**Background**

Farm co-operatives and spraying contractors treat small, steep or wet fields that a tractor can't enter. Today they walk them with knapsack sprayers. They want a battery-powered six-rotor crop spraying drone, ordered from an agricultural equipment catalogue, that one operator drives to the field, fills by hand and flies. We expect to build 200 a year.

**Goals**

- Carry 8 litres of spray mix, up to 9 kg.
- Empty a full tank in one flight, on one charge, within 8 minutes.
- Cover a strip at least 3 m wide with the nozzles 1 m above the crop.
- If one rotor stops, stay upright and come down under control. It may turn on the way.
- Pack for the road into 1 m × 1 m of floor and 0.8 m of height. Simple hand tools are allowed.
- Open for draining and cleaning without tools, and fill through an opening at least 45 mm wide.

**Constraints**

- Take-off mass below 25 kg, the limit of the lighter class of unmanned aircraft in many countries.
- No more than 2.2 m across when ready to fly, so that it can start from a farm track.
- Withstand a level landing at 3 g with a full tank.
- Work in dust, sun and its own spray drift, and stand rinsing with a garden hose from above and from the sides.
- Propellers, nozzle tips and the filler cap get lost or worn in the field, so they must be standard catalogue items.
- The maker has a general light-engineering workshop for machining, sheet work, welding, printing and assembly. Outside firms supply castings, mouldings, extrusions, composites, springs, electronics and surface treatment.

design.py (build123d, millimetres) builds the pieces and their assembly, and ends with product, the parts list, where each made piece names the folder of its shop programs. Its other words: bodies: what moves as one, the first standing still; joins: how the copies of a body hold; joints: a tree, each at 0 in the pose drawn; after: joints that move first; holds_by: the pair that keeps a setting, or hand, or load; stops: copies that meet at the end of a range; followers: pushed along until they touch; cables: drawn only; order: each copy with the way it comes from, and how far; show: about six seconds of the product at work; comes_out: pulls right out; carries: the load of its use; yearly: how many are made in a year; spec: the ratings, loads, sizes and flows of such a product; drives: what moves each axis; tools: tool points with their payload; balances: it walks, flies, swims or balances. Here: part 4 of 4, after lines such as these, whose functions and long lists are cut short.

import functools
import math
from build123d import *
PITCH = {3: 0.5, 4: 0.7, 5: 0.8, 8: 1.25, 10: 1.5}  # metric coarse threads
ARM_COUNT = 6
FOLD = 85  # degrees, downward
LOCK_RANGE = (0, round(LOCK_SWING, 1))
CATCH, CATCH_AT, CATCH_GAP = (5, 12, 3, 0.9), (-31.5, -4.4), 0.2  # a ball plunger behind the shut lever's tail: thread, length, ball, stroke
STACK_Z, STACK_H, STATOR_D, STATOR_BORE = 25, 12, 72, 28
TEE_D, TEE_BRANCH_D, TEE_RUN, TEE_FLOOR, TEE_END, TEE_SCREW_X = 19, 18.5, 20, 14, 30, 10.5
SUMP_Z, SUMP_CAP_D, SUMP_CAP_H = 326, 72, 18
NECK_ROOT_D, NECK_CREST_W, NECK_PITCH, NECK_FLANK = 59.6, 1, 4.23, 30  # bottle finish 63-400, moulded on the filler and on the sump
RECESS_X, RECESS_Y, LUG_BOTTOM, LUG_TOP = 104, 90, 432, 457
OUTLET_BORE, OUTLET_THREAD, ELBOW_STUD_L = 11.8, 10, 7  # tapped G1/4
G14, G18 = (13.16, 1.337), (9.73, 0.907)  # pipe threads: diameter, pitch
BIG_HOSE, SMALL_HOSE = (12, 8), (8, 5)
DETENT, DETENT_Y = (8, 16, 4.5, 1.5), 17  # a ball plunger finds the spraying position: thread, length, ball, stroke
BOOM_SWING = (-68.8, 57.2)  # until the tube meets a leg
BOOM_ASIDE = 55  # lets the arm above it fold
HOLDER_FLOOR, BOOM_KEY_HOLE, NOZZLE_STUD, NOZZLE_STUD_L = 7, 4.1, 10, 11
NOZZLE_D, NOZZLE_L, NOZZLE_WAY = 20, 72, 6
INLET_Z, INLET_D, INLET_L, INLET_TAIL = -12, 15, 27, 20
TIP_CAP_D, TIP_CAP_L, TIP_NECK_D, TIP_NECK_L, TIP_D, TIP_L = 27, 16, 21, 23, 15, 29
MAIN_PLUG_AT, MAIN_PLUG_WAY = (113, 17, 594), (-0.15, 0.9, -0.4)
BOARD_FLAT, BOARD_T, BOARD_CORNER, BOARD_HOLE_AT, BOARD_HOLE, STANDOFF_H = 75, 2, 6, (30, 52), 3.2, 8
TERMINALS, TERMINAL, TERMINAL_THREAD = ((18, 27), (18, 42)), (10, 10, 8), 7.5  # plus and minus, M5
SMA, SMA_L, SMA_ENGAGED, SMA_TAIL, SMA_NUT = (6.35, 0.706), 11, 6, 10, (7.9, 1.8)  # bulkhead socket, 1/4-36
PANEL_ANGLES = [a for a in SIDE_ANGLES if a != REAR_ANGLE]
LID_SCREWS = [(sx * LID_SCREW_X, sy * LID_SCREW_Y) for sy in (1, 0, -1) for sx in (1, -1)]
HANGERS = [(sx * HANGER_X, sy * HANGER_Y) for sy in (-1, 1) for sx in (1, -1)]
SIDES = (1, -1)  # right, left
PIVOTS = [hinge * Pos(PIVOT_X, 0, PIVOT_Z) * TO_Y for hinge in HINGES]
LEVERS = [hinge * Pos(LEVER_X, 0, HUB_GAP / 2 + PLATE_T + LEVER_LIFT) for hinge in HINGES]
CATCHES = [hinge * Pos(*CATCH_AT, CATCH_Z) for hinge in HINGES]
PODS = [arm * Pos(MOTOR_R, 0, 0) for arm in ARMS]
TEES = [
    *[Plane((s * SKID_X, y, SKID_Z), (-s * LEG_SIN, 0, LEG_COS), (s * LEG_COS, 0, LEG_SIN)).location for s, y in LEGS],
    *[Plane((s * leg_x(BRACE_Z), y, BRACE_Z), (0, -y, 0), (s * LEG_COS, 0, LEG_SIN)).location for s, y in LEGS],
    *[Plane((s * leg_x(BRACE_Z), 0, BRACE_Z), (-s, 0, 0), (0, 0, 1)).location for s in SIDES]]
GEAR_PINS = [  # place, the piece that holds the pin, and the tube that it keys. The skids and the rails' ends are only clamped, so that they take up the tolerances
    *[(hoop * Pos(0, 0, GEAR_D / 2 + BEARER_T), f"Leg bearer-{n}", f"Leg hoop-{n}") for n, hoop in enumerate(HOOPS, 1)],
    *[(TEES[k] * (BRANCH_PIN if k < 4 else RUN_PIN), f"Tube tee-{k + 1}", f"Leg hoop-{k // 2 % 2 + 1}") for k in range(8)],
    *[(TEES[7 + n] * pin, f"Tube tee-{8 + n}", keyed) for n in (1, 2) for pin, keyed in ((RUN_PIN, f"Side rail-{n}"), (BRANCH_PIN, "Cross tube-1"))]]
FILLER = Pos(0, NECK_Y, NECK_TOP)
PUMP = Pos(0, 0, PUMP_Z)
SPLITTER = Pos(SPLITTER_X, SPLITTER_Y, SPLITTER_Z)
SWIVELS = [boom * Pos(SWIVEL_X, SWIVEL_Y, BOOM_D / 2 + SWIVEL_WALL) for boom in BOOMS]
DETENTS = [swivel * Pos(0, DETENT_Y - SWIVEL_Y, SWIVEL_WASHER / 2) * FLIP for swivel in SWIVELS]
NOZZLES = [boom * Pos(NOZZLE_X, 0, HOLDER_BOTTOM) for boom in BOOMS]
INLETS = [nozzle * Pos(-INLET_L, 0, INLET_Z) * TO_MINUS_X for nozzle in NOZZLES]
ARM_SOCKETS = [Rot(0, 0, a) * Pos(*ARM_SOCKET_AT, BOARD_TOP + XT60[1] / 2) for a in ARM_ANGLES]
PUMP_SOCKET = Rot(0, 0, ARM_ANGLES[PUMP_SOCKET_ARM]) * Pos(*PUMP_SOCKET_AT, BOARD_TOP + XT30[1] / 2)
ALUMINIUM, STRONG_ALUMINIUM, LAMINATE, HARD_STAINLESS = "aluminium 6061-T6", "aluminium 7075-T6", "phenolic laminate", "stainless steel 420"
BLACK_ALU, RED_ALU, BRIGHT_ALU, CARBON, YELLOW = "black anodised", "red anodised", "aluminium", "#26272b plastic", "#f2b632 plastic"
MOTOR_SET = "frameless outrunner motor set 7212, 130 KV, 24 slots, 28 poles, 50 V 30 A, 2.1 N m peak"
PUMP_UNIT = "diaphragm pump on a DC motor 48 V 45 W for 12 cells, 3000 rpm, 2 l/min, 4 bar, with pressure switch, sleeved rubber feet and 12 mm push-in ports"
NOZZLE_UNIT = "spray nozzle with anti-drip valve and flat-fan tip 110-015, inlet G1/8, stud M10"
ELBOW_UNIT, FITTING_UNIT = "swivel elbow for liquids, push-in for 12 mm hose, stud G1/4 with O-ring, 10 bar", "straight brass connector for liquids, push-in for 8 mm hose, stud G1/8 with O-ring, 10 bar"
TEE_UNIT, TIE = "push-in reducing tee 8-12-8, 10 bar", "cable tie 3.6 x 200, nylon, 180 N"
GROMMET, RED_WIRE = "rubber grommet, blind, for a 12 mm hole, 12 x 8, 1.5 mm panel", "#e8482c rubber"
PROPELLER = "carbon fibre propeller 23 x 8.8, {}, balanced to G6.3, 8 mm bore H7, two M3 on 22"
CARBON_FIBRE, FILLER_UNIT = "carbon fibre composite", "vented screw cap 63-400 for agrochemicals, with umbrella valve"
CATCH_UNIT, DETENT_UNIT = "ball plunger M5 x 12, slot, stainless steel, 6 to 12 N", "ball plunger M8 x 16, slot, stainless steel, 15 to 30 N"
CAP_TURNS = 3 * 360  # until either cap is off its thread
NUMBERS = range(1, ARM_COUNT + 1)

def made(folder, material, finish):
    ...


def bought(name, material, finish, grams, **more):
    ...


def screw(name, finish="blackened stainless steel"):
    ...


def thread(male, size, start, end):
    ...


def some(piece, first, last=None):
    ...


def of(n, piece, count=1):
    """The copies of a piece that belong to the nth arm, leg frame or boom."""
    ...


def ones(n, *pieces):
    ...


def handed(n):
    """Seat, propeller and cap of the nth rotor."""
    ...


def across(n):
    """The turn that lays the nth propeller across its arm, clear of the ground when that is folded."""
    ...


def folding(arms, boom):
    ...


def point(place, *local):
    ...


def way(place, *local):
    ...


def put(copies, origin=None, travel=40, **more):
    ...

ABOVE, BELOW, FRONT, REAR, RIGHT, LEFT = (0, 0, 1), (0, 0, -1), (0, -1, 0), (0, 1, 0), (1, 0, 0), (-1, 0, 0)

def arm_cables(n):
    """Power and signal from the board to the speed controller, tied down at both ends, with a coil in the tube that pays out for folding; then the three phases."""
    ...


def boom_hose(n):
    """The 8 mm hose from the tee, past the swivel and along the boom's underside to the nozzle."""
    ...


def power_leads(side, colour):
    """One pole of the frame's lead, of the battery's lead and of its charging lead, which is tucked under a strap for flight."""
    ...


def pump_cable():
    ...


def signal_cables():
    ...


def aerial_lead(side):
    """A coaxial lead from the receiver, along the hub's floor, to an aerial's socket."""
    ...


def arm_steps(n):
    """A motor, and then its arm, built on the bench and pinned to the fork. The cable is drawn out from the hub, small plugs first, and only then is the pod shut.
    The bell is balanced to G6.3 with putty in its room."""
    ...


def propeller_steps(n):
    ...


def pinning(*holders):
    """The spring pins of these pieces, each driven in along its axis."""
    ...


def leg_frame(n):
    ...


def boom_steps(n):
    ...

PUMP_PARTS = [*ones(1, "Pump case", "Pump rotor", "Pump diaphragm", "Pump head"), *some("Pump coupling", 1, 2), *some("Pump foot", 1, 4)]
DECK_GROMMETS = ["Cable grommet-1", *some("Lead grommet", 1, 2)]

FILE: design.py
UPPER_FORK_SCREWS = [name for n in NUMBERS for name in of(n, "Fork screw", 8)[:4]]
LOWER_FORK_SCREWS = [name for n in NUMBERS for name in of(n, "Fork screw", 8)[4:]]

product = {
    "name": "Six-rotor crop spraying drone",
    "yearly": 200,
    "balances": True,
    "pieces": {
        "Lower plate": made("lower_plate", STRONG_ALUMINIUM, BLACK_ALU),
        "Upper plate": made("upper_plate", ALUMINIUM, BLACK_ALU),
        "Side panel": made("side_panel", LAMINATE, CARBON),
        "Rear panel": made("rear_panel", LAMINATE, CARBON),
        "Hatch lid": made("hatch_lid", LAMINATE, CARBON),
        "Rear post": made("rear_post", ALUMINIUM, BLACK_ALU),
        "Plate spacer": made("plate_spacer", ALUMINIUM, BLACK_ALU),
        "Hinge fork": made("hinge_fork", ALUMINIUM, BLACK_ALU),
        "Hinge socket": made("hinge_socket", ALUMINIUM, RED_ALU),
        "Pivot pin": made("pivot_pin", HARD_STAINLESS, "stainless steel"),
        "Lever spindle": made("lever_spindle", HARD_STAINLESS, "stainless steel"),
        "Lock lever": made("lock_lever", ALUMINIUM, RED_ALU),
        "Motor mount": made("motor_mount", ALUMINIUM, BLACK_ALU),
        "Mount cover": made("mount_cover", "aluminium 5052-H32", BLACK_ALU),
        "Motor base": made("motor_base", ALUMINIUM, BLACK_ALU),
        "Motor shaft": made("motor_shaft", "stainless steel 303", "stainless steel"),
        "Bell cap": made("bell_cap", ALUMINIUM, BLACK_ALU),
        "Flux ring": made("flux_ring", "mild steel S235", "black paint"),
        "Silver propeller seat": made("propeller_seat", ALUMINIUM, BRIGHT_ALU),
        "Black propeller seat": made("propeller_seat", ALUMINIUM, BLACK_ALU),
        "Silver propeller cap": made("propeller_cap", ALUMINIUM, BRIGHT_ALU),
        "Black propeller cap": made("propeller_cap", ALUMINIUM, BLACK_ALU),
        "Leg hoop": made("leg_hoop", ALUMINIUM, BRIGHT_ALU),
        "Leg bearer": made("leg_bearer", ALUMINIUM, BLACK_ALU),
        "Bearer pillar": made("bearer_pillar", ALUMINIUM, BLACK_ALU),
        "Leg clamp": made("leg_clamp", ALUMINIUM, BLACK_ALU),
        "Tube tee": made("tube_tee", ALUMINIUM, BRIGHT_ALU),
        "Skid tube": made("skid_tube", ALUMINIUM, BRIGHT_ALU),
        "Side rail": made("side_rail", ALUMINIUM, BRIGHT_ALU),
        "Cross tube": made("cross_tube", ALUMINIUM, BRIGHT_ALU),
        "Cushion": made("cushion", "foam", "#e8333c rubber"),
        "Tank": made("tank", "HDPE", "#f0a038 plastic"),
        "Tank hanger": made("tank_hanger", ALUMINIUM, BLACK_ALU),
        "Sump cap": made("sump_cap", "HDPE", "#ec8c28 plastic"),
        "Tank outlet": made("tank_outlet", "HDPE", "black plastic"),
        "Pump hanger": made("pump_hanger", ALUMINIUM, BLACK_ALU),
        "Boom bracket": made("boom_bracket", ALUMINIUM, BRIGHT_ALU),
        "Boom clamp": made("boom_clamp", ALUMINIUM, BLACK_ALU),
        "Nozzle holder": made("nozzle_holder", ALUMINIUM, BLACK_ALU),
        "Mast foot": made("mast_foot", ALUMINIUM, BLACK_ALU),
        "Mast": made("mast", STRONG_ALUMINIUM, BLACK_ALU),
        "Antenna dish": made("antenna_dish", ALUMINIUM, BLACK_ALU),
        "Battery pad": made("battery_pad", "rubber EPDM", "black rubber"),
        "Lid gasket": made("lid_gasket", "foam", "black rubber"),
        "Controller pad": made("controller_pad", "foam", "grey rubber"),
        "Distribution board": made("distribution_board", "FR4", "green plastic"),
        "Arm tube": bought("roll-wrapped carbon fibre tube 30 x 28, ground to h9, cut and drilled by its supplier", CARBON_FIBRE, CARBON, 57),
        "Boom tube": bought("roll-wrapped carbon fibre tube 18 x 16, ground to h9, cut and drilled by its supplier", CARBON_FIBRE, CARBON, 48),
        "Propeller CCW": bought(PROPELLER.format("anticlockwise"), CARBON_FIBRE, "#2c3444 plastic", 82),
        "Propeller CW": bought(PROPELLER.format("clockwise"), CARBON_FIBRE, "#2c3444 plastic", 82),
        "Stator core": bought(MOTOR_SET, "electrical steel", "steel", 162),
        "Stator winding": bought(MOTOR_SET, "copper", "copper", 75),
        "Magnet set": bought(MOTOR_SET, "neodymium", "nickel", 36),
        "Bearing outer ring": {"bought": "BEARING 6900"},  # stainless, with two lip seals
        "Bearing inner ring": {"bought": "BEARING 6900"},
        "Speed controller": bought("potted brushless speed controller 60 A, 6 to 12 cells, sensorless, with sockets", "epoxy", "black plastic", 45),
        "Feed plug": bought("cable plug XT30U, 15 A, 30 A peak", "PA6", YELLOW, 1.5),
        "Throttle plug": bought("cable plug JST GH, 3 poles", "PA6", "white plastic", 0.1),
        "Phase plug": bought("cable plug MR30, 3 poles, 15 A, 30 A peak", "PA6", YELLOW, 1.5),
        "Battery": bought("lithium polymer battery pack 12S 44.4 V 8 Ah 25C, with 200 A fuse, protection board and thermistor", "lithium polymer", "#1c1c1e plastic", 1900),
        "Battery strap": bought("hook-and-loop battery strap 20 x 400", "nylon webbing", "black fabric", 9, flexible=True),
        "Flight controller": bought("flight controller with gyros, accelerometers and barometer, 5 V 2 W", "aluminium", "grey anodised", 50),
        "Radio receiver": bought("radio receiver 2.4 GHz with two aerial leads, 5 V 0.3 W", "ABS", "black plastic", 12),
        "Aerial socket": bought("SMA bulkhead socket 1/4-36 on a coaxial lead", "brass", "brass", 3, threads=[thread(True, SMA, [0, 0, 0], [0, 0, -SMA_L])]),
        "Aerial nut": bought("thin panel nut 1/4-36, hexagon 7.9, 1.8 thick, brass", "brass", "nickel", 0.39, threads=[thread(False, SMA, [0, 0, 0], [0, 0, SMA_NUT[1]])]),
        "Aerial": bought("whip aerial 2.4 GHz with knuckle and SMA plug", "TPU", "black plastic", 7, threads=[thread(False, SMA, [0, 0, 0], [0, 0, -SMA_ENGAGED])]),
        "Status lamp": bought("status LED module 5 V 0.5 W", "PC", "white plastic", 4),
        "Antenna": bought("satellite receiver with compass, 5 V 0.5 W", "ABS", "white plastic", 28),
        "Arm socket": bought("board connector XT60IPW, 30 A, 60 A peak, with signal pin", "PA6", YELLOW, 4),
        "Arm plug": bought("cable plug XT60I, 30 A, 60 A peak, with signal pin", "PA6", YELLOW, 4),
        "Power terminal": bought("press-fit board terminal M5, 10 x 10, 16 pins, 180 A", "brass", "tin", 6, threads=[
            thread(False, (5, PITCH[5]), [0, 0, TERMINAL[2]], [0, 0, TERMINAL[2] - TERMINAL_THREAD])]),
        "Cable lug": bought("tubular cable lug M5 for 10 mm2, with shrink sleeve", "copper", "tin", 3.5),
        "Power socket": bought("male connector QS8, 8 mm contacts, 110 A, 200 A peak", "PA6", YELLOW, 16),
        "Power plug": bought("female anti-spark plug QS8-S, 8 mm contacts, 110 A, 200 A peak", "PA6", YELLOW, 16),
        "Charge plug": bought("female plug XT90, 45 A, 90 A peak", "PA6", YELLOW, 8),
        "Pump socket": bought("board connector XT30PW, 15 A", "PA6", YELLOW, 1.5),
        "Pump plug": bought("cable plug XT30U, 15 A", "PA6", YELLOW, 1.5),
        "Signal socket": bought("board connector JST XH, 10 poles", "PA6", "white plastic", 1),
        "Signal plug": bought("cable plug JST XH, 10 poles", "PA6", "white plastic", 1),
        "Pump case": bought(PUMP_UNIT, "steel", "black paint", 300),
        "Pump rotor": bought(PUMP_UNIT, "steel", "copper", 150),
        "Pump diaphragm": bought(PUMP_UNIT, "rubber FKM", "black rubber", 25),
        "Pump head": bought(PUMP_UNIT, "PP", "black plastic", 130),
        "Pump coupling": bought(PUMP_UNIT, "acetal (POM)", "#1c7fe8 plastic", 3),
        "Pump foot": bought(PUMP_UNIT, "rubber EPDM", "black rubber", 1),
        "Strainer": bought("flat screen gasket 58 x 50 x 2.5, FKM rim, 50 mesh stainless screen", "rubber FKM", "black rubber", 5),
        "Outlet elbow": bought(ELBOW_UNIT, "PBT", "black plastic", 26, threads=[thread(True, G14, [0, 0, 0], [0, 0, -ELBOW_STUD_L])]),
        "Elbow collar": bought(ELBOW_UNIT, "acetal (POM)", "#2a3fe0 plastic", 0.8),
        "Hose tee": bought(TEE_UNIT, "PBT", "black plastic", 14),
        "Tee collar": bought(TEE_UNIT, "acetal (POM)", "#2a3fe0 plastic", 0.4),
        "Suction hose": bought("polyurethane hose 12 x 8", "TPU", "#d8d6d0 plastic", 17, flexible=True, tube=BIG_HOSE[0]),
        "Delivery hose": bought("polyurethane hose 12 x 8", "TPU", "#d8d6d0 plastic", 17, flexible=True, tube=BIG_HOSE[0]),
        "Nozzle body": bought(NOZZLE_UNIT, "acetal (POM)", "black plastic", 32, threads=[
            thread(True, (NOZZLE_STUD, PITCH[NOZZLE_STUD]), [0, 0, 0], [0, 0, NOZZLE_STUD_L]), thread(False, G18, [-INLET_L, 0, INLET_Z], [8 - INLET_L, 0, INLET_Z])]),
        "Anti-drip cap": bought(NOZZLE_UNIT, "acetal (POM)", "black plastic", 12),
        "Nozzle tip": bought(NOZZLE_UNIT, "acetal (POM)", "#10b078 plastic", 9),
        "Nozzle fitting": bought(FITTING_UNIT, "brass", "brass", 16, threads=[thread(True, G18, [0, 0, 0], [0, 0, -6])]),
        "Fitting collar": bought(FITTING_UNIT, "acetal (POM)", "#2a3fe0 plastic", 0.4),
        "Tee tie": bought(TIE, "pa66", "black plastic", 0.6, flexible=True),
        "Boom tie": bought(TIE, "pa66", "black plastic", 0.6, flexible=True),
        "Leg tie": bought(TIE, "pa66", "black plastic", 0.6, flexible=True),
        "Anchor tie": bought("cable tie 2.5 x 100, nylon, 80 N", "pa66", "black plastic", 0.2, flexible=True),
        "Cable anchor": bought("cable tie saddle 13 x 8 x 6 for an M3 screw, nylon", "pa66", "black plastic", 0.4),
        "Lead grommet": bought(GROMMET, "rubber", "black rubber", 0.96, flexible=True),
        "Cable grommet": bought(GROMMET, "rubber", "black rubber", 0.96, flexible=True),
        "Pump grommet": bought(GROMMET, "rubber", "black rubber", 0.96, flexible=True),
        "Terminal boot": bought("push-on insulating boot for a 10 mm stud block and its lug", "silicone", "black rubber", 1.6),
        "Corner seal": bought("self-adhesive closed-cell EPDM foam strip 10 x 10, 36 long", "foam", "black rubber", 0.5),
        "Lug bush": bought("flanged rubber bush 6 x 9.7 x 6, flange 16 x 2, 60 Shore A", "rubber EPDM", "black rubber", 0.7),
        "Cable bush": bought("flanged nylon cable bush with ribbed shank for a 13 mm hole, 11.5 x 17", "pa66", "black plastic", 0.7),
        "Mount bush": bought("flanged nylon cable bush with ribbed shank for a 13 mm hole, 11.5 x 7", "pa66", "black plastic", 0.3),
        "Filler cap": bought(FILLER_UNIT, "PP", "#f0a038 plastic", 17),
        "Vent valve": bought(FILLER_UNIT, "rubber FKM", "#f0a038 rubber", 0.3),
        "Cap gasket": bought("closed-cell polyethylene foam gasket 62.4 x 50 x 3 for a 63-400 cap", "foam", "white rubber", 0.8),
        "Catch plunger": bought(CATCH_UNIT, "stainless steel 303", "stainless steel", 1.4, threads=[thread(True, (CATCH[0], PITCH[CATCH[0]]), [0, 0, -CATCH[1]], [0, 0, 0])]),
        "Catch ball": bought(CATCH_UNIT, "hardened stainless steel", "ground steel", 0.11),
        "Detent plunger": bought(DETENT_UNIT, "stainless steel 303", "stainless steel", 4.79, threads=[thread(True, (DETENT[0], PITCH[DETENT[0]]), [0, 0, -DETENT[1]], [0, 0, 0])]),
        "Detent ball": bought(DETENT_UNIT, "hardened stainless steel", "ground steel", 0.37),
        "Disc spring": bought("disc spring DIN 2093 A, 10 x 5.2 x 0.5, 325 N", "stainless spring steel 301", "stainless steel", 0.22, flexible=True),
        "Spring seat": {"bought": "ISO7089 M5", "finish": "stainless steel"},
        "Preload washer": bought("wave spring washer 10 x 16 x 0.2, for 10 mm shaft, free height 1.5, 30 N at 1.2", "spring steel", "bright steel", 0.187, flexible=True),
        "Gear pin": bought("slotted spring pin ISO 8752 3 x 10, heavy duty, 6.32 kN", "stainless spring steel 301", "stainless steel", 0.326, flexible=True),
        "Lever wave washer": {"bought": "DIN137 M8"},  # waved, and pressed to 0.8 mm; it is drawn flat
        "Lock pin": bought("hardened dowel pin 5 m6 x 16, stainless steel, ISO 8734 type C1", "hardened stainless steel, 50 HRC", "ground steel", 2.47),
        "Lid nut": {"bought": "CLINCH M3"},
        "Pivot clip": {"bought": "DIN6799 4"},
        "Pivot washer": bought("polyurethane rubber washer M5, 5.3 x 11 x 1.5, 90 Shore A", "polyurethane rubber", "black rubber", 0.13),
        "Shaft circlip": bought("shaft circlip DIN 471 10 x 1, groove 9.6 x 1.1", "spring steel", "blackened spring steel", 0.43),
        "Hanger washer": bought("large or penny washer M4, 16 x 1.2, zinc steel", "mild steel", "zinc steel", 1.76),
        "Lug washer": bought("large or penny washer ISO7093 M6, 18 x 1.6, zinc steel", "mild steel", "zinc steel", 2.79),
        "Pump washer": bought("large or penny washer ISO7093 M4, 12 x 1, zinc steel", "mild steel", "zinc steel", 0.77),
        "Board standoff": bought("brass board pillar M3 x 8, hexagon 5.5, tapped through", "brass", "brass", 1.4, threads=[
            thread(False, (3, PITCH[3]), [0, 0, z], [0, 0, STANDOFF_H / 2]) for z in (0, STANDOFF_H)]),
        "Swivel washer": bought("plastic washer M5, 5.3 x 15 x 1.2, wide, nylon", "pa66", "white nylon", 0.21),
        "Swivel nut": {"bought": "ISO7040 M5"},
        "Swivel bolt": screw("ISO4762 M5x35", "stainless steel"),
        "Terminal screw": screw("ISO7380 M5x8", "stainless steel"),
        # Every screw below goes in with medium-strength thread locker, and so do the ball plungers and the nozzles' studs, which it holds where they are set
        "Lever screw": screw("ISO7380 M4x20"),
        "Panel screw": screw("ISO7380 M3x8"),
        "Lid screw": screw("ISO10642 M3x10"),
        "Spacer screw": screw("ISO7380 M3x8"),
        "Fork screw": screw("ISO7380 M3x8"),
        "Socket screw": screw("ISO4762 M3x14", "stainless steel"),
        "Mount screw": screw("ISO4762 M3x12"),
        "Key screw": screw("ISO7380 M3x6"),
        "Cover screw": screw("ISO7380 M3x8"),
        "Motor screw": screw("ISO4762 M4x10"),
        "Anchor screw": screw("ISO7380 M3x5"),
        "Seat screw": screw("ISO4762 M3x10", "stainless steel"),
        "Propeller screw": screw("ISO7380 M3x16", "stainless steel"),  # locked by a nylon patch instead, as it is undone for transport
        "Bearer screw": screw("ISO4762 M4x50"),
        "Leg clamp screw": screw("ISO4762 M3x12"),
        "Tee screw": screw("ISO7380 M3x16", "stainless steel"),
        "Hanger screw": screw("ISO7380 M4x8"),
        "Ring screw": screw("ISO4762 M3x12", "stainless steel"),
        "Pump screw": screw("ISO7380 M4x16"),
        "Boom clamp screw": screw("ISO4762 M3x12"),
        "Holder screw": screw("ISO7380 M4x12"),
        "Board screw": screw("ISO7380 M3x5"),
        "Mast screw": screw("ISO7380 M4x8"),
    },
    "bodies": {
        "frame": ["Lower plate-1"],
        **{f"lever {n}": [f"Lock lever-{n}"] for n in NUMBERS},
        **{f"arm {n}": [
            *ones(n, "Hinge socket", "Socket screw", "Pivot pin", "Pivot clip", "Lock pin", "Arm tube", "Motor mount", "Mount screw", "Key screw", "Mount cover"),
            *ones(n, "Speed controller", "Motor base", "Stator core", "Stator winding", "Mount bush", "Feed plug", "Throttle plug", "Phase plug"),
            *ones(ARM_COUNT + n, "Cable anchor", "Anchor screw", "Anchor tie"), *of(n, "Cover screw", 3), *of(n, "Motor screw", 4), *of(n, "Bearing outer ring", 2)] for n in NUMBERS},
        **{f"rotor {n}": [
            *ones(n, "Motor shaft", "Shaft circlip", "Preload washer", "Bell cap", "Flux ring", "Magnet set"), *handed(n),
            *of(n, "Bearing inner ring", 2), *of(n, "Seat screw", 4), *of(n, "Propeller screw", 2)] for n in NUMBERS},
        **{f"boom {n}": [
            *ones(n, "Boom clamp", "Boom clamp screw", "Boom tube", "Nozzle holder", "Holder screw", "Nozzle body", "Anti-drip cap", "Nozzle tip", "Nozzle fitting", "Fitting collar"),
            *of(n, "Boom tie", 2)] for n in (1, 2)},
        "pump rotor": ["Pump rotor-1"],
        **{f"catch {n}": [f"Catch ball-{n}"] for n in NUMBERS},
        **{f"detent {n}": [f"Detent ball-{n}"] for n in (1, 2)},
        "filler cap": ones(1, "Filler cap", "Vent valve", "Cap gasket"),
        "sump cap": ["Sump cap-1"],
    },
    "joins": [
        *[[f"{a}-{n}", f"{b}-{n}", how] for n in NUMBERS for a, b, how in (
            ("Hinge socket", "Arm tube", "clamp"), ("Motor mount", "Arm tube", "clamp"), ("Lock pin", "Hinge socket", "press"), ("Pivot pin", "Hinge socket", "press"),
            ("Pivot clip", "Pivot pin", "snap"), ("Speed controller", "Mount cover", "glue"), ("Stator core", "Motor base", "glue"),
            ("Flux ring", "Bell cap", "glue"), ("Magnet set", "Flux ring", "glue"), ("Cable bush", "Hinge fork", "press"), ("Mount bush", "Motor mount", "press"))],
        *[[f"{piece}-{n}", f"Motor shaft-{n}", how] for n in NUMBERS for piece, how in (("Bell cap", "press"), ("Shaft circlip", "snap"))],
        *[[washer, f"Hinge fork-{n}", "glue"] for n in NUMBERS for washer in of(n, "Pivot washer", 2)],
        *[[seal, f"Hinge fork-{n}", "glue"] for n in NUMBERS for seal in of(n, "Corner seal", 2)],
        *[[*ones(k, "Anchor tie", "Cable anchor"), "tie"] for k in range(1, 2 * ARM_COUNT + 1)],
        *[[bush, "Tank-1", "press"] for bush in some("Lug bush", 1, 2 * len(HANGERS))],
        *[[nut, "Upper plate-1", "press"] for nut in some("Lid nut", 1, len(LID_SCREWS))],
        *[[ring, f"Motor base-{n}", "press"] for n in NUMBERS for ring in of(n, "Bearing outer ring", 2)],
        *[[socket, "Distribution board-1", "solder"] for socket in some("Arm socket", 1, ARM_COUNT) + ones(1, "Pump socket", "Signal socket")],
        *[[terminal, "Distribution board-1", "press"] for terminal in some("Power terminal", 1, 2)],
        *[[*ones(k, "Terminal boot", "Power terminal"), "press"] for k in (1, 2)],
        # Plugs hold by their sprung contacts, and pull out by hand; they and the boots are packed with dielectric grease
        *[[f"{kind} plug-{n}", f"{kind} socket-{n}", "press"] for kind, count in (("Arm", ARM_COUNT), ("Power", 1), ("Pump", 1), ("Signal", 1)) for n in range(1, count + 1)],
        *[[plug, f"Speed controller-{n}", "press"] for n in NUMBERS for plug in ones(n, "Feed plug", "Throttle plug", "Phase plug")],
        *[[f"Gear pin-{k}", holder, "press"] for k, (_, holder, _) in enumerate(GEAR_PINS, 1)],
        *[pair for k in range(1, 5) for pair in (
            [f"Leg clamp-{k}", f"Leg hoop-{(k + 1) // 2}", "clamp"], [f"Cushion-{k}", f"Skid tube-{2 - k % 2}", "glue"],
            [f"Tube tee-{k}", f"Leg hoop-{(k + 1) // 2}", "clamp"], [f"Tube tee-{k}", f"Skid tube-{2 - k % 2}", "clamp"],
            [f"Tube tee-{k + 4}", f"Leg hoop-{(k + 1) // 2}", "clamp"], [f"Tube tee-{k + 4}", f"Side rail-{2 - k % 2}", "clamp"])],
        *[pair for k in (1, 2) for pair in (
            [f"Tube tee-{k + 8}", f"Side rail-{k}", "clamp"], [f"Tube tee-{k + 8}", "Cross tube-1", "clamp"], [f"Pump hanger-{k}", "Cross tube-1", "clamp"],
            [f"Boom bracket-{k}", "Cross tube-1", "clamp"], [f"Boom clamp-{k}", f"Boom tube-{k}", "clamp"], [f"Nozzle holder-{k}", f"Boom tube-{k}", "glue"], [f"Leg tie-{k}", "Leg hoop-2", "tie"],
            [f"Tee tie-{k}", "Cross tube-1", "tie"], [f"Tee tie-{k}", "Hose tee-1", "tie"], [f"Boom tie-{k}", "Boom tube-1", "tie"], [f"Boom tie-{k + 2}", "Boom tube-2", "tie"],
            [f"Battery strap-{k}", "Battery-1", "tie"], [f"Battery strap-{k}", "Hatch lid-1", "tie"])],  # the straps close by hook and loop
        *[[coupling, "Pump head-1", "press"] for coupling in some("Pump coupling", 1, 2)], ["Elbow collar-1", "Outlet elbow-1", "press"],  # barbed in, as sold
        ["Cap gasket-1", "Filler cap-1", "press"], ["Strainer-1", "Tank outlet-1", "press"], ["Lid gasket-1", "Upper plate-1", "glue"],
        # Toothed collets grip the hoses, and let go when their collars are pushed
        ["Suction hose-1", "Outlet elbow-1", "press"], ["Suction hose-1", "Pump head-1", "press"], ["Delivery hose-1", "Pump head-1", "press"], ["Delivery hose-1", "Hose tee-1", "press"],
        ["Controller pad-1", "Distribution board-1", "glue"], ["Flight controller-1", "Controller pad-1", "glue"], ["Radio receiver-1", "Lower plate-1", "glue"],
        ["Status lamp-1", "Lower plate-1", "glue"], ["Battery pad-1", "Hatch lid-1", "glue"],
        ["Mast-1", "Mast foot-1", "glue"], ["Antenna dish-1", "Mast-1", "glue"], ["Antenna-1", "Antenna dish-1", "glue"],
        *[[grommet, "Upper plate-1", "snap"] for grommet in DECK_GROMMETS], ["Pump grommet-1", "Lower plate-1", "snap"],
    ],
    "joints": [
        *[{"name": f"lock {n}", "type": "hinge", "on": "frame", "moves": f"lever {n}", "at": point(LEVERS[n - 1]), "axis": ABOVE, "range": LOCK_RANGE,
           "holds_by": ones(n, "Lever wave washer", "Lock lever")} for n in NUMBERS],
        *[{"name": f"{name} {n}", "type": "slide", "on": "frame", "moves": f"{name} {n}", "at": point(place), "axis": way(place, *BELOW), "range": [0, plunger[3]]}
          for name, plunger, places in (("catch", CATCH, CATCHES), ("detent", DETENT, DETENTS)) for n, place in enumerate(places, 1)],
        {"name": "filler", "type": "screw", "on": "frame", "moves": "filler cap", "at": point(FILLER), "axis": ABOVE, "pitch": NECK_PITCH, "range": [0, CAP_TURNS], "comes_out": True},
        {"name": "sump", "type": "screw", "on": "frame", "moves": "sump cap", "at": [0, 0, SUMP_Z], "axis": BELOW, "pitch": NECK_PITCH, "range": [0, CAP_TURNS], "comes_out": True},
        *[{"name": f"swivel {n}", "type": "hinge", "on": "frame", "moves": f"boom {n}", "at": point(SWIVELS[n - 1]), "axis": ABOVE, "range": BOOM_SWING,
           "holds_by": [of(n, "Swivel washer", 2)[0], f"Boom clamp-{n}"]} for n in (1, 2)],
        # An unlocked arm sinks against its friction washers, which also keep it folded. The propellers are unscrewed from their seats before neighbours fold together
        *[{"name": f"fold {n}", "type": "hinge", "on": "frame", "moves": f"arm {n}", "at": point(PIVOTS[n - 1]), "axis": way(PIVOTS[n - 1], *ABOVE), "range": [0, FOLD],
           "after": {f"lock {n}": 90, f"rotor {n}": across(n), **{1: {"swivel 1": BOOM_ASIDE}, 4: {"swivel 2": BOOM_ASIDE}}.get(n, {})},
           "holds_by": ones(n, "Lock lever", "Lock pin")} for n in NUMBERS],
        *[{"name": f"rotor {n}", "type": "hinge", "on": f"arm {n}", "moves": f"rotor {n}", "at": point(PODS[n - 1], 0, 0, STACK_Z), "axis": ABOVE} for n in NUMBERS],
        {"name": "pump", "type": "hinge", "on": "frame", "moves": "pump rotor", "at": point(PUMP), "axis": RIGHT},
    ],
    "stops": [
        *[{"joint": f"lock {n}", "at": end, "between": ones(n, "Lock lever", "Lock pin")} for n in NUMBERS for end in LOCK_RANGE],
        *[{"joint": f"fold {n}", "at": end, "between": ones(n, "Hinge socket", "Hinge fork")} for n in NUMBERS for end in (0, FOLD)],
        *[{"joint": f"swivel {n}", "at": end, "between": [f"Boom tube-{n}", f"Leg hoop-{hoop}"]} for n in (1, 2) for end, hoop in zip(BOOM_SWING, (n, 3 - n))],
    ],

    "followers": [
        *[{"joint": f"catch {n}", "between": ones(n, "Catch ball", "Lock lever"), "toward": -1} for n in NUMBERS],
        *[{"joint": f"detent {n}", "between": ones(n, "Detent ball", "Boom clamp"), "toward": -1} for n in (1, 2)],
    ],
    "drives": [
        *[{"joint": f"rotor {n}", "by": ones(n, "Stator core", "Magnet set"), "rated": 1.3, "peak": 2.1, "speed": 4700 * 6} for n in NUMBERS],
        {"joint": "pump", "by": ["Pump case-1", "Pump rotor-1"], "rated": 0.1, "peak": 0.2, "speed": 3000 * 6},
    ],
    "tools": [{"on": "Tank-1", "at": [0, 0, LUG_BOTTOM], "payload_kg": 9}],  # 8 litres of the densest spray mix
    "carries": [{"on": ["Tank-1"], "newtons": 90}],
    # Supply rails:
    #   44.4 V (50.4 V charged): battery > its fuse > 8 AWG lead > QS8-S anti-spark plug, the hard isolator > lugs on the board's two M5 terminals;
    #     23 A in hover empty, 55 A full, 170 A peak
    #   44.4 V for the pump, through a slow 3 A fuse on the board: 1 A rated, 2 A peak
    #   5 V, 1 A: converter on the board, for flight controller, receiver, antenna and lamp
    # Rotors 1 to 6: a 60 A sensorless speed controller in each pod, fed by one sheathed cable (2 x 14 AWG and the throttle signal; 9 A in hover, 28 A peak)
    #   from its XT60I socket to an XT30 and a GH plug; three 1.5 mm2 PTFE leads with an MR30 plug come down from the winding. They have no brake and no encoder.
    # Pump: a 100 V low-side switch with a flywheel diode on the board, pulsed by the flight controller and pulled off without it; XT30 socket, cable down the left rear leg.
    # Flight controller: a 10-pole lead to the board (5 V, ground, six throttles, pump, battery voltage), and a lead each to antenna, receiver and lamp.
    # Receiver: two coaxial leads to the whip aerials under the hub.
    # Stop: disarming by radio stops all rotors and the pump; pulling the QS8-S cuts everything.
    # Each lead is made up on the bench, with its grommet on it: the plug or lug at one of its ends passes every bush and hole on its way.
    "cables": [
        *[c for n in NUMBERS for c in arm_cables(n)],
        *power_leads(1, RED_WIRE), *power_leads(-1, "black rubber"), pump_cable(), *signal_cables(), *map(aerial_lead, SIDES), boom_hose(1), boom_hose(2),
    ],
    "order": [
        *[{"group": f"fork {n}", "steps": [put(f"Hinge fork-{n}"), put(ones(n, "Catch plunger", "Catch ball"), BELOW, 50)]} for n in NUMBERS],
        put("Lower plate-1"), *[put(f"@fork {n}", ABOVE) for n in NUMBERS], put(LOWER_FORK_SCREWS, BELOW),
        put(["Rear post-1", *some("Plate spacer", 1, 7), *some("Board standoff", 1, 4), *some("Bearer pillar", 1, 4), *some("Aerial socket", 1, 2)], ABOVE),
        put(some("Spacer screw", 9, 16) + some("Board screw", 5, 8) + some("Aerial nut", 1, 2), BELOW),
        put(some("Cable anchor", 1, ARM_COUNT), ABOVE), put(some("Anchor screw", 1, ARM_COUNT), ABOVE), put("Pump grommet-1", BELOW), put("Status lamp-1", BELOW),
        {"group": "board", "steps": [
            put("Distribution board-1"), put(some("Power terminal", 1, 2), ABOVE), put(some("Arm socket", 1, ARM_COUNT) + ones(1, "Pump socket", "Signal socket"), ABOVE),
            put("Signal plug-1", REAR, 8), put("Controller pad-1", ABOVE), put("Flight controller-1", ABOVE)]},
        put("@board", ABOVE), put(some("Board screw", 1, 4), ABOVE), put("Radio receiver-1", ABOVE), put("Pump plug-1", way(PUMP_SOCKET, *RIGHT), 15),
        *[step for n in NUMBERS for step in (*arm_steps(n), put(f"Arm plug-{n}", way(ARM_SOCKETS[n - 1], *RIGHT), 15))],
        put(some("Anchor tie", 1, ARM_COUNT), in_place="tied"), put(some("Corner seal", 1, 2 * ARM_COUNT), ABOVE),
        put(["Rear panel-1", *some("Side panel", 1, len(PANEL_ANGLES))], ABOVE, 50), put("Panel screw-1", REAR),
        {"group": "deck", "steps": [
            put("Upper plate-1"), put(some("Lid nut", 1, len(LID_SCREWS)), BELOW), put(DECK_GROMMETS, ABOVE), put("Mast foot-1", ABOVE), put("Mast screw-1", BELOW),
            put("Mast-1", ABOVE), put("Antenna dish-1", ABOVE), put("Antenna-1", ABOVE)]},
        put("@deck", ABOVE), put(UPPER_FORK_SCREWS + some("Spacer screw", 1, 8), ABOVE),
        *[put(some(piece, 1, ARM_COUNT), ABOVE) for piece in ("Lever wave washer", "Lock lever", "Lever spindle", "Lever screw")],
        put(some("Cable lug", 1, 2), path=[[0, 0, 3], [-10, 0, 0], [0, 0, 40]]), put(some("Terminal screw", 1, 2), ABOVE), put(some("Terminal boot", 1, 2), ABOVE),
        put(some("Tank hanger", 1, 4), BELOW, 60), put(some("Hanger screw", 1, 4), ABOVE),
        leg_frame(1), put("@leg frame 1", BELOW), put(some("Bearer screw", 1, 2), ABOVE, 60),
        {"group": "filler", "steps": [put(ones(1, "Filler cap", "Vent valve")), put("Cap gasket-1", BELOW, 20)]},
        {"group": "sump", "steps": [put("Sump cap-1"), put("Tank outlet-1", ABOVE), put("Strainer-1", ABOVE), put(ones(1, "Outlet elbow", "Elbow collar"), BELOW)]},
        {"group": "tank", "steps": [
            put("Tank-1"), put("@sump", BELOW, 20, lead=NECK_PITCH, at=[0, 0, SUMP_Z]), put("@filler", ABOVE, 20, lead=NECK_PITCH, at=point(FILLER)),
            put(some("Lug bush", 1, 4), ABOVE), put(some("Lug bush", 5, 8), BELOW), put(some("Lug washer", 1, 4), ABOVE)]},
        put("@tank", BELOW, 500), put(some("Hanger washer", 1, 4), BELOW, 60), put(some("Hanger screw", 5, 8), BELOW, 60),
        {"group": "brace", "steps": [
            put("Cross tube-1"), put("Pump hanger-1", LEFT, 140), put("Pump hanger-2", RIGHT, 180), put("Boom bracket-1", RIGHT), put("Boom bracket-2", LEFT),
            put(some("Ring screw", 1, 2) + some("Ring screw", 4), FRONT), put("Ring screw-3", REAR), put("Tube tee-9", RIGHT), put("Tube tee-10", LEFT), put(some("Side rail", 1, 2), FRONT, 130),
            *pinning("Tube tee-9", "Tube tee-10"), put(PUMP_PARTS, BELOW), put(some("Pump washer", 1, 4), BELOW), put(some("Pump screw", 1, 4), BELOW),
            put(["Hose tee-1", *some("Tee collar", 1, 2)], ABOVE), put(some("Tee tie", 1, 2), in_place="tied")]},
        put("@brace", REAR, 300), leg_frame(2), put("@leg frame 2", path=[[0, TEE_END - TEE_FLOOR + 0.2, 0], [0, 0, -4.3], [0, 160, 0]]), put(some("Bearer screw", 3, 4), ABOVE, 60),
        put(some("Skid tube", 1, 2), FRONT, 380), *[put(f"Tee screw-{k}", way(tee, *ABOVE)) for k, tee in enumerate(TEES, 1)],
        put(some("Cushion", 1, 2), FRONT, 100), put(some("Cushion", 3, 4), REAR, 100),
        put(ones(1, "Suction hose", "Delivery hose"), in_place="threaded"), put(some("Leg tie", 1, 2), in_place="tied"),  # the hoses are bent by hand and pushed into their fittings
        put(some("Aerial", 1, 2), path=[[0, 0, -SMA_ENGAGED - 0.5], [0, 60, 0]]),
        *boom_steps(1), *boom_steps(2),
        {"group": "lid", "steps": [put("Hatch lid-1"), put("Battery pad-1", ABOVE), put(some("Battery strap", 1, 2), in_place="threaded")]},
        put("Lid gasket-1", ABOVE), put("@lid", ABOVE, 160), put(some("Lid screw", 1, len(LID_SCREWS)), ABOVE), put("Battery-1", REAR, 280), put(["Power socket-1", "Charge plug-1"], ABOVE, 80),
        *[step for n in NUMBERS for step in propeller_steps(n)], put("Power plug-1", MAIN_PLUG_WAY, 15),
    ],
    "show": [
        {"move": {**{f"rotor {n}": across(n) + 1800 * (1 if n % 2 else -1) for n in NUMBERS}, "pump": 1440}, "seconds": 3, "steady": True},
        *folding((1, 3, 5), 1), *folding((2, 4, 6), 2),
        {"move": {"swivel 2": 0, **{f"lock {n}": 0 for n in NUMBERS}}, "seconds": 0.4},
    ],
    "spec": {
        "grams": 10800,  # 8.9 kg dry, and an estimated 1.9 kg for the battery
        "volts": 44.4,
        "flows": [  # from the tank through the pump to the tee; past the two boom hoses, through each nozzle
            {"of": "water", "bar": 4, "in": [0, 0, SUMP_Z], "out": point(SPLITTER), "bore": 5},
            *[{"of": "water", "bar": 4, "in": point(inlet, 0, 0, 15), "out": point(nozzle, 0, 0, 4 - NOZZLE_L - TIP_L), "bore": 1} for inlet, nozzle in zip(INLETS, NOZZLES)]],
        "loads": [{"on": "Motor mount-1", "newtons": 69, "way": ABOVE, "at": point(PODS[0])}],  # one rotor's peak thrust
    },
}
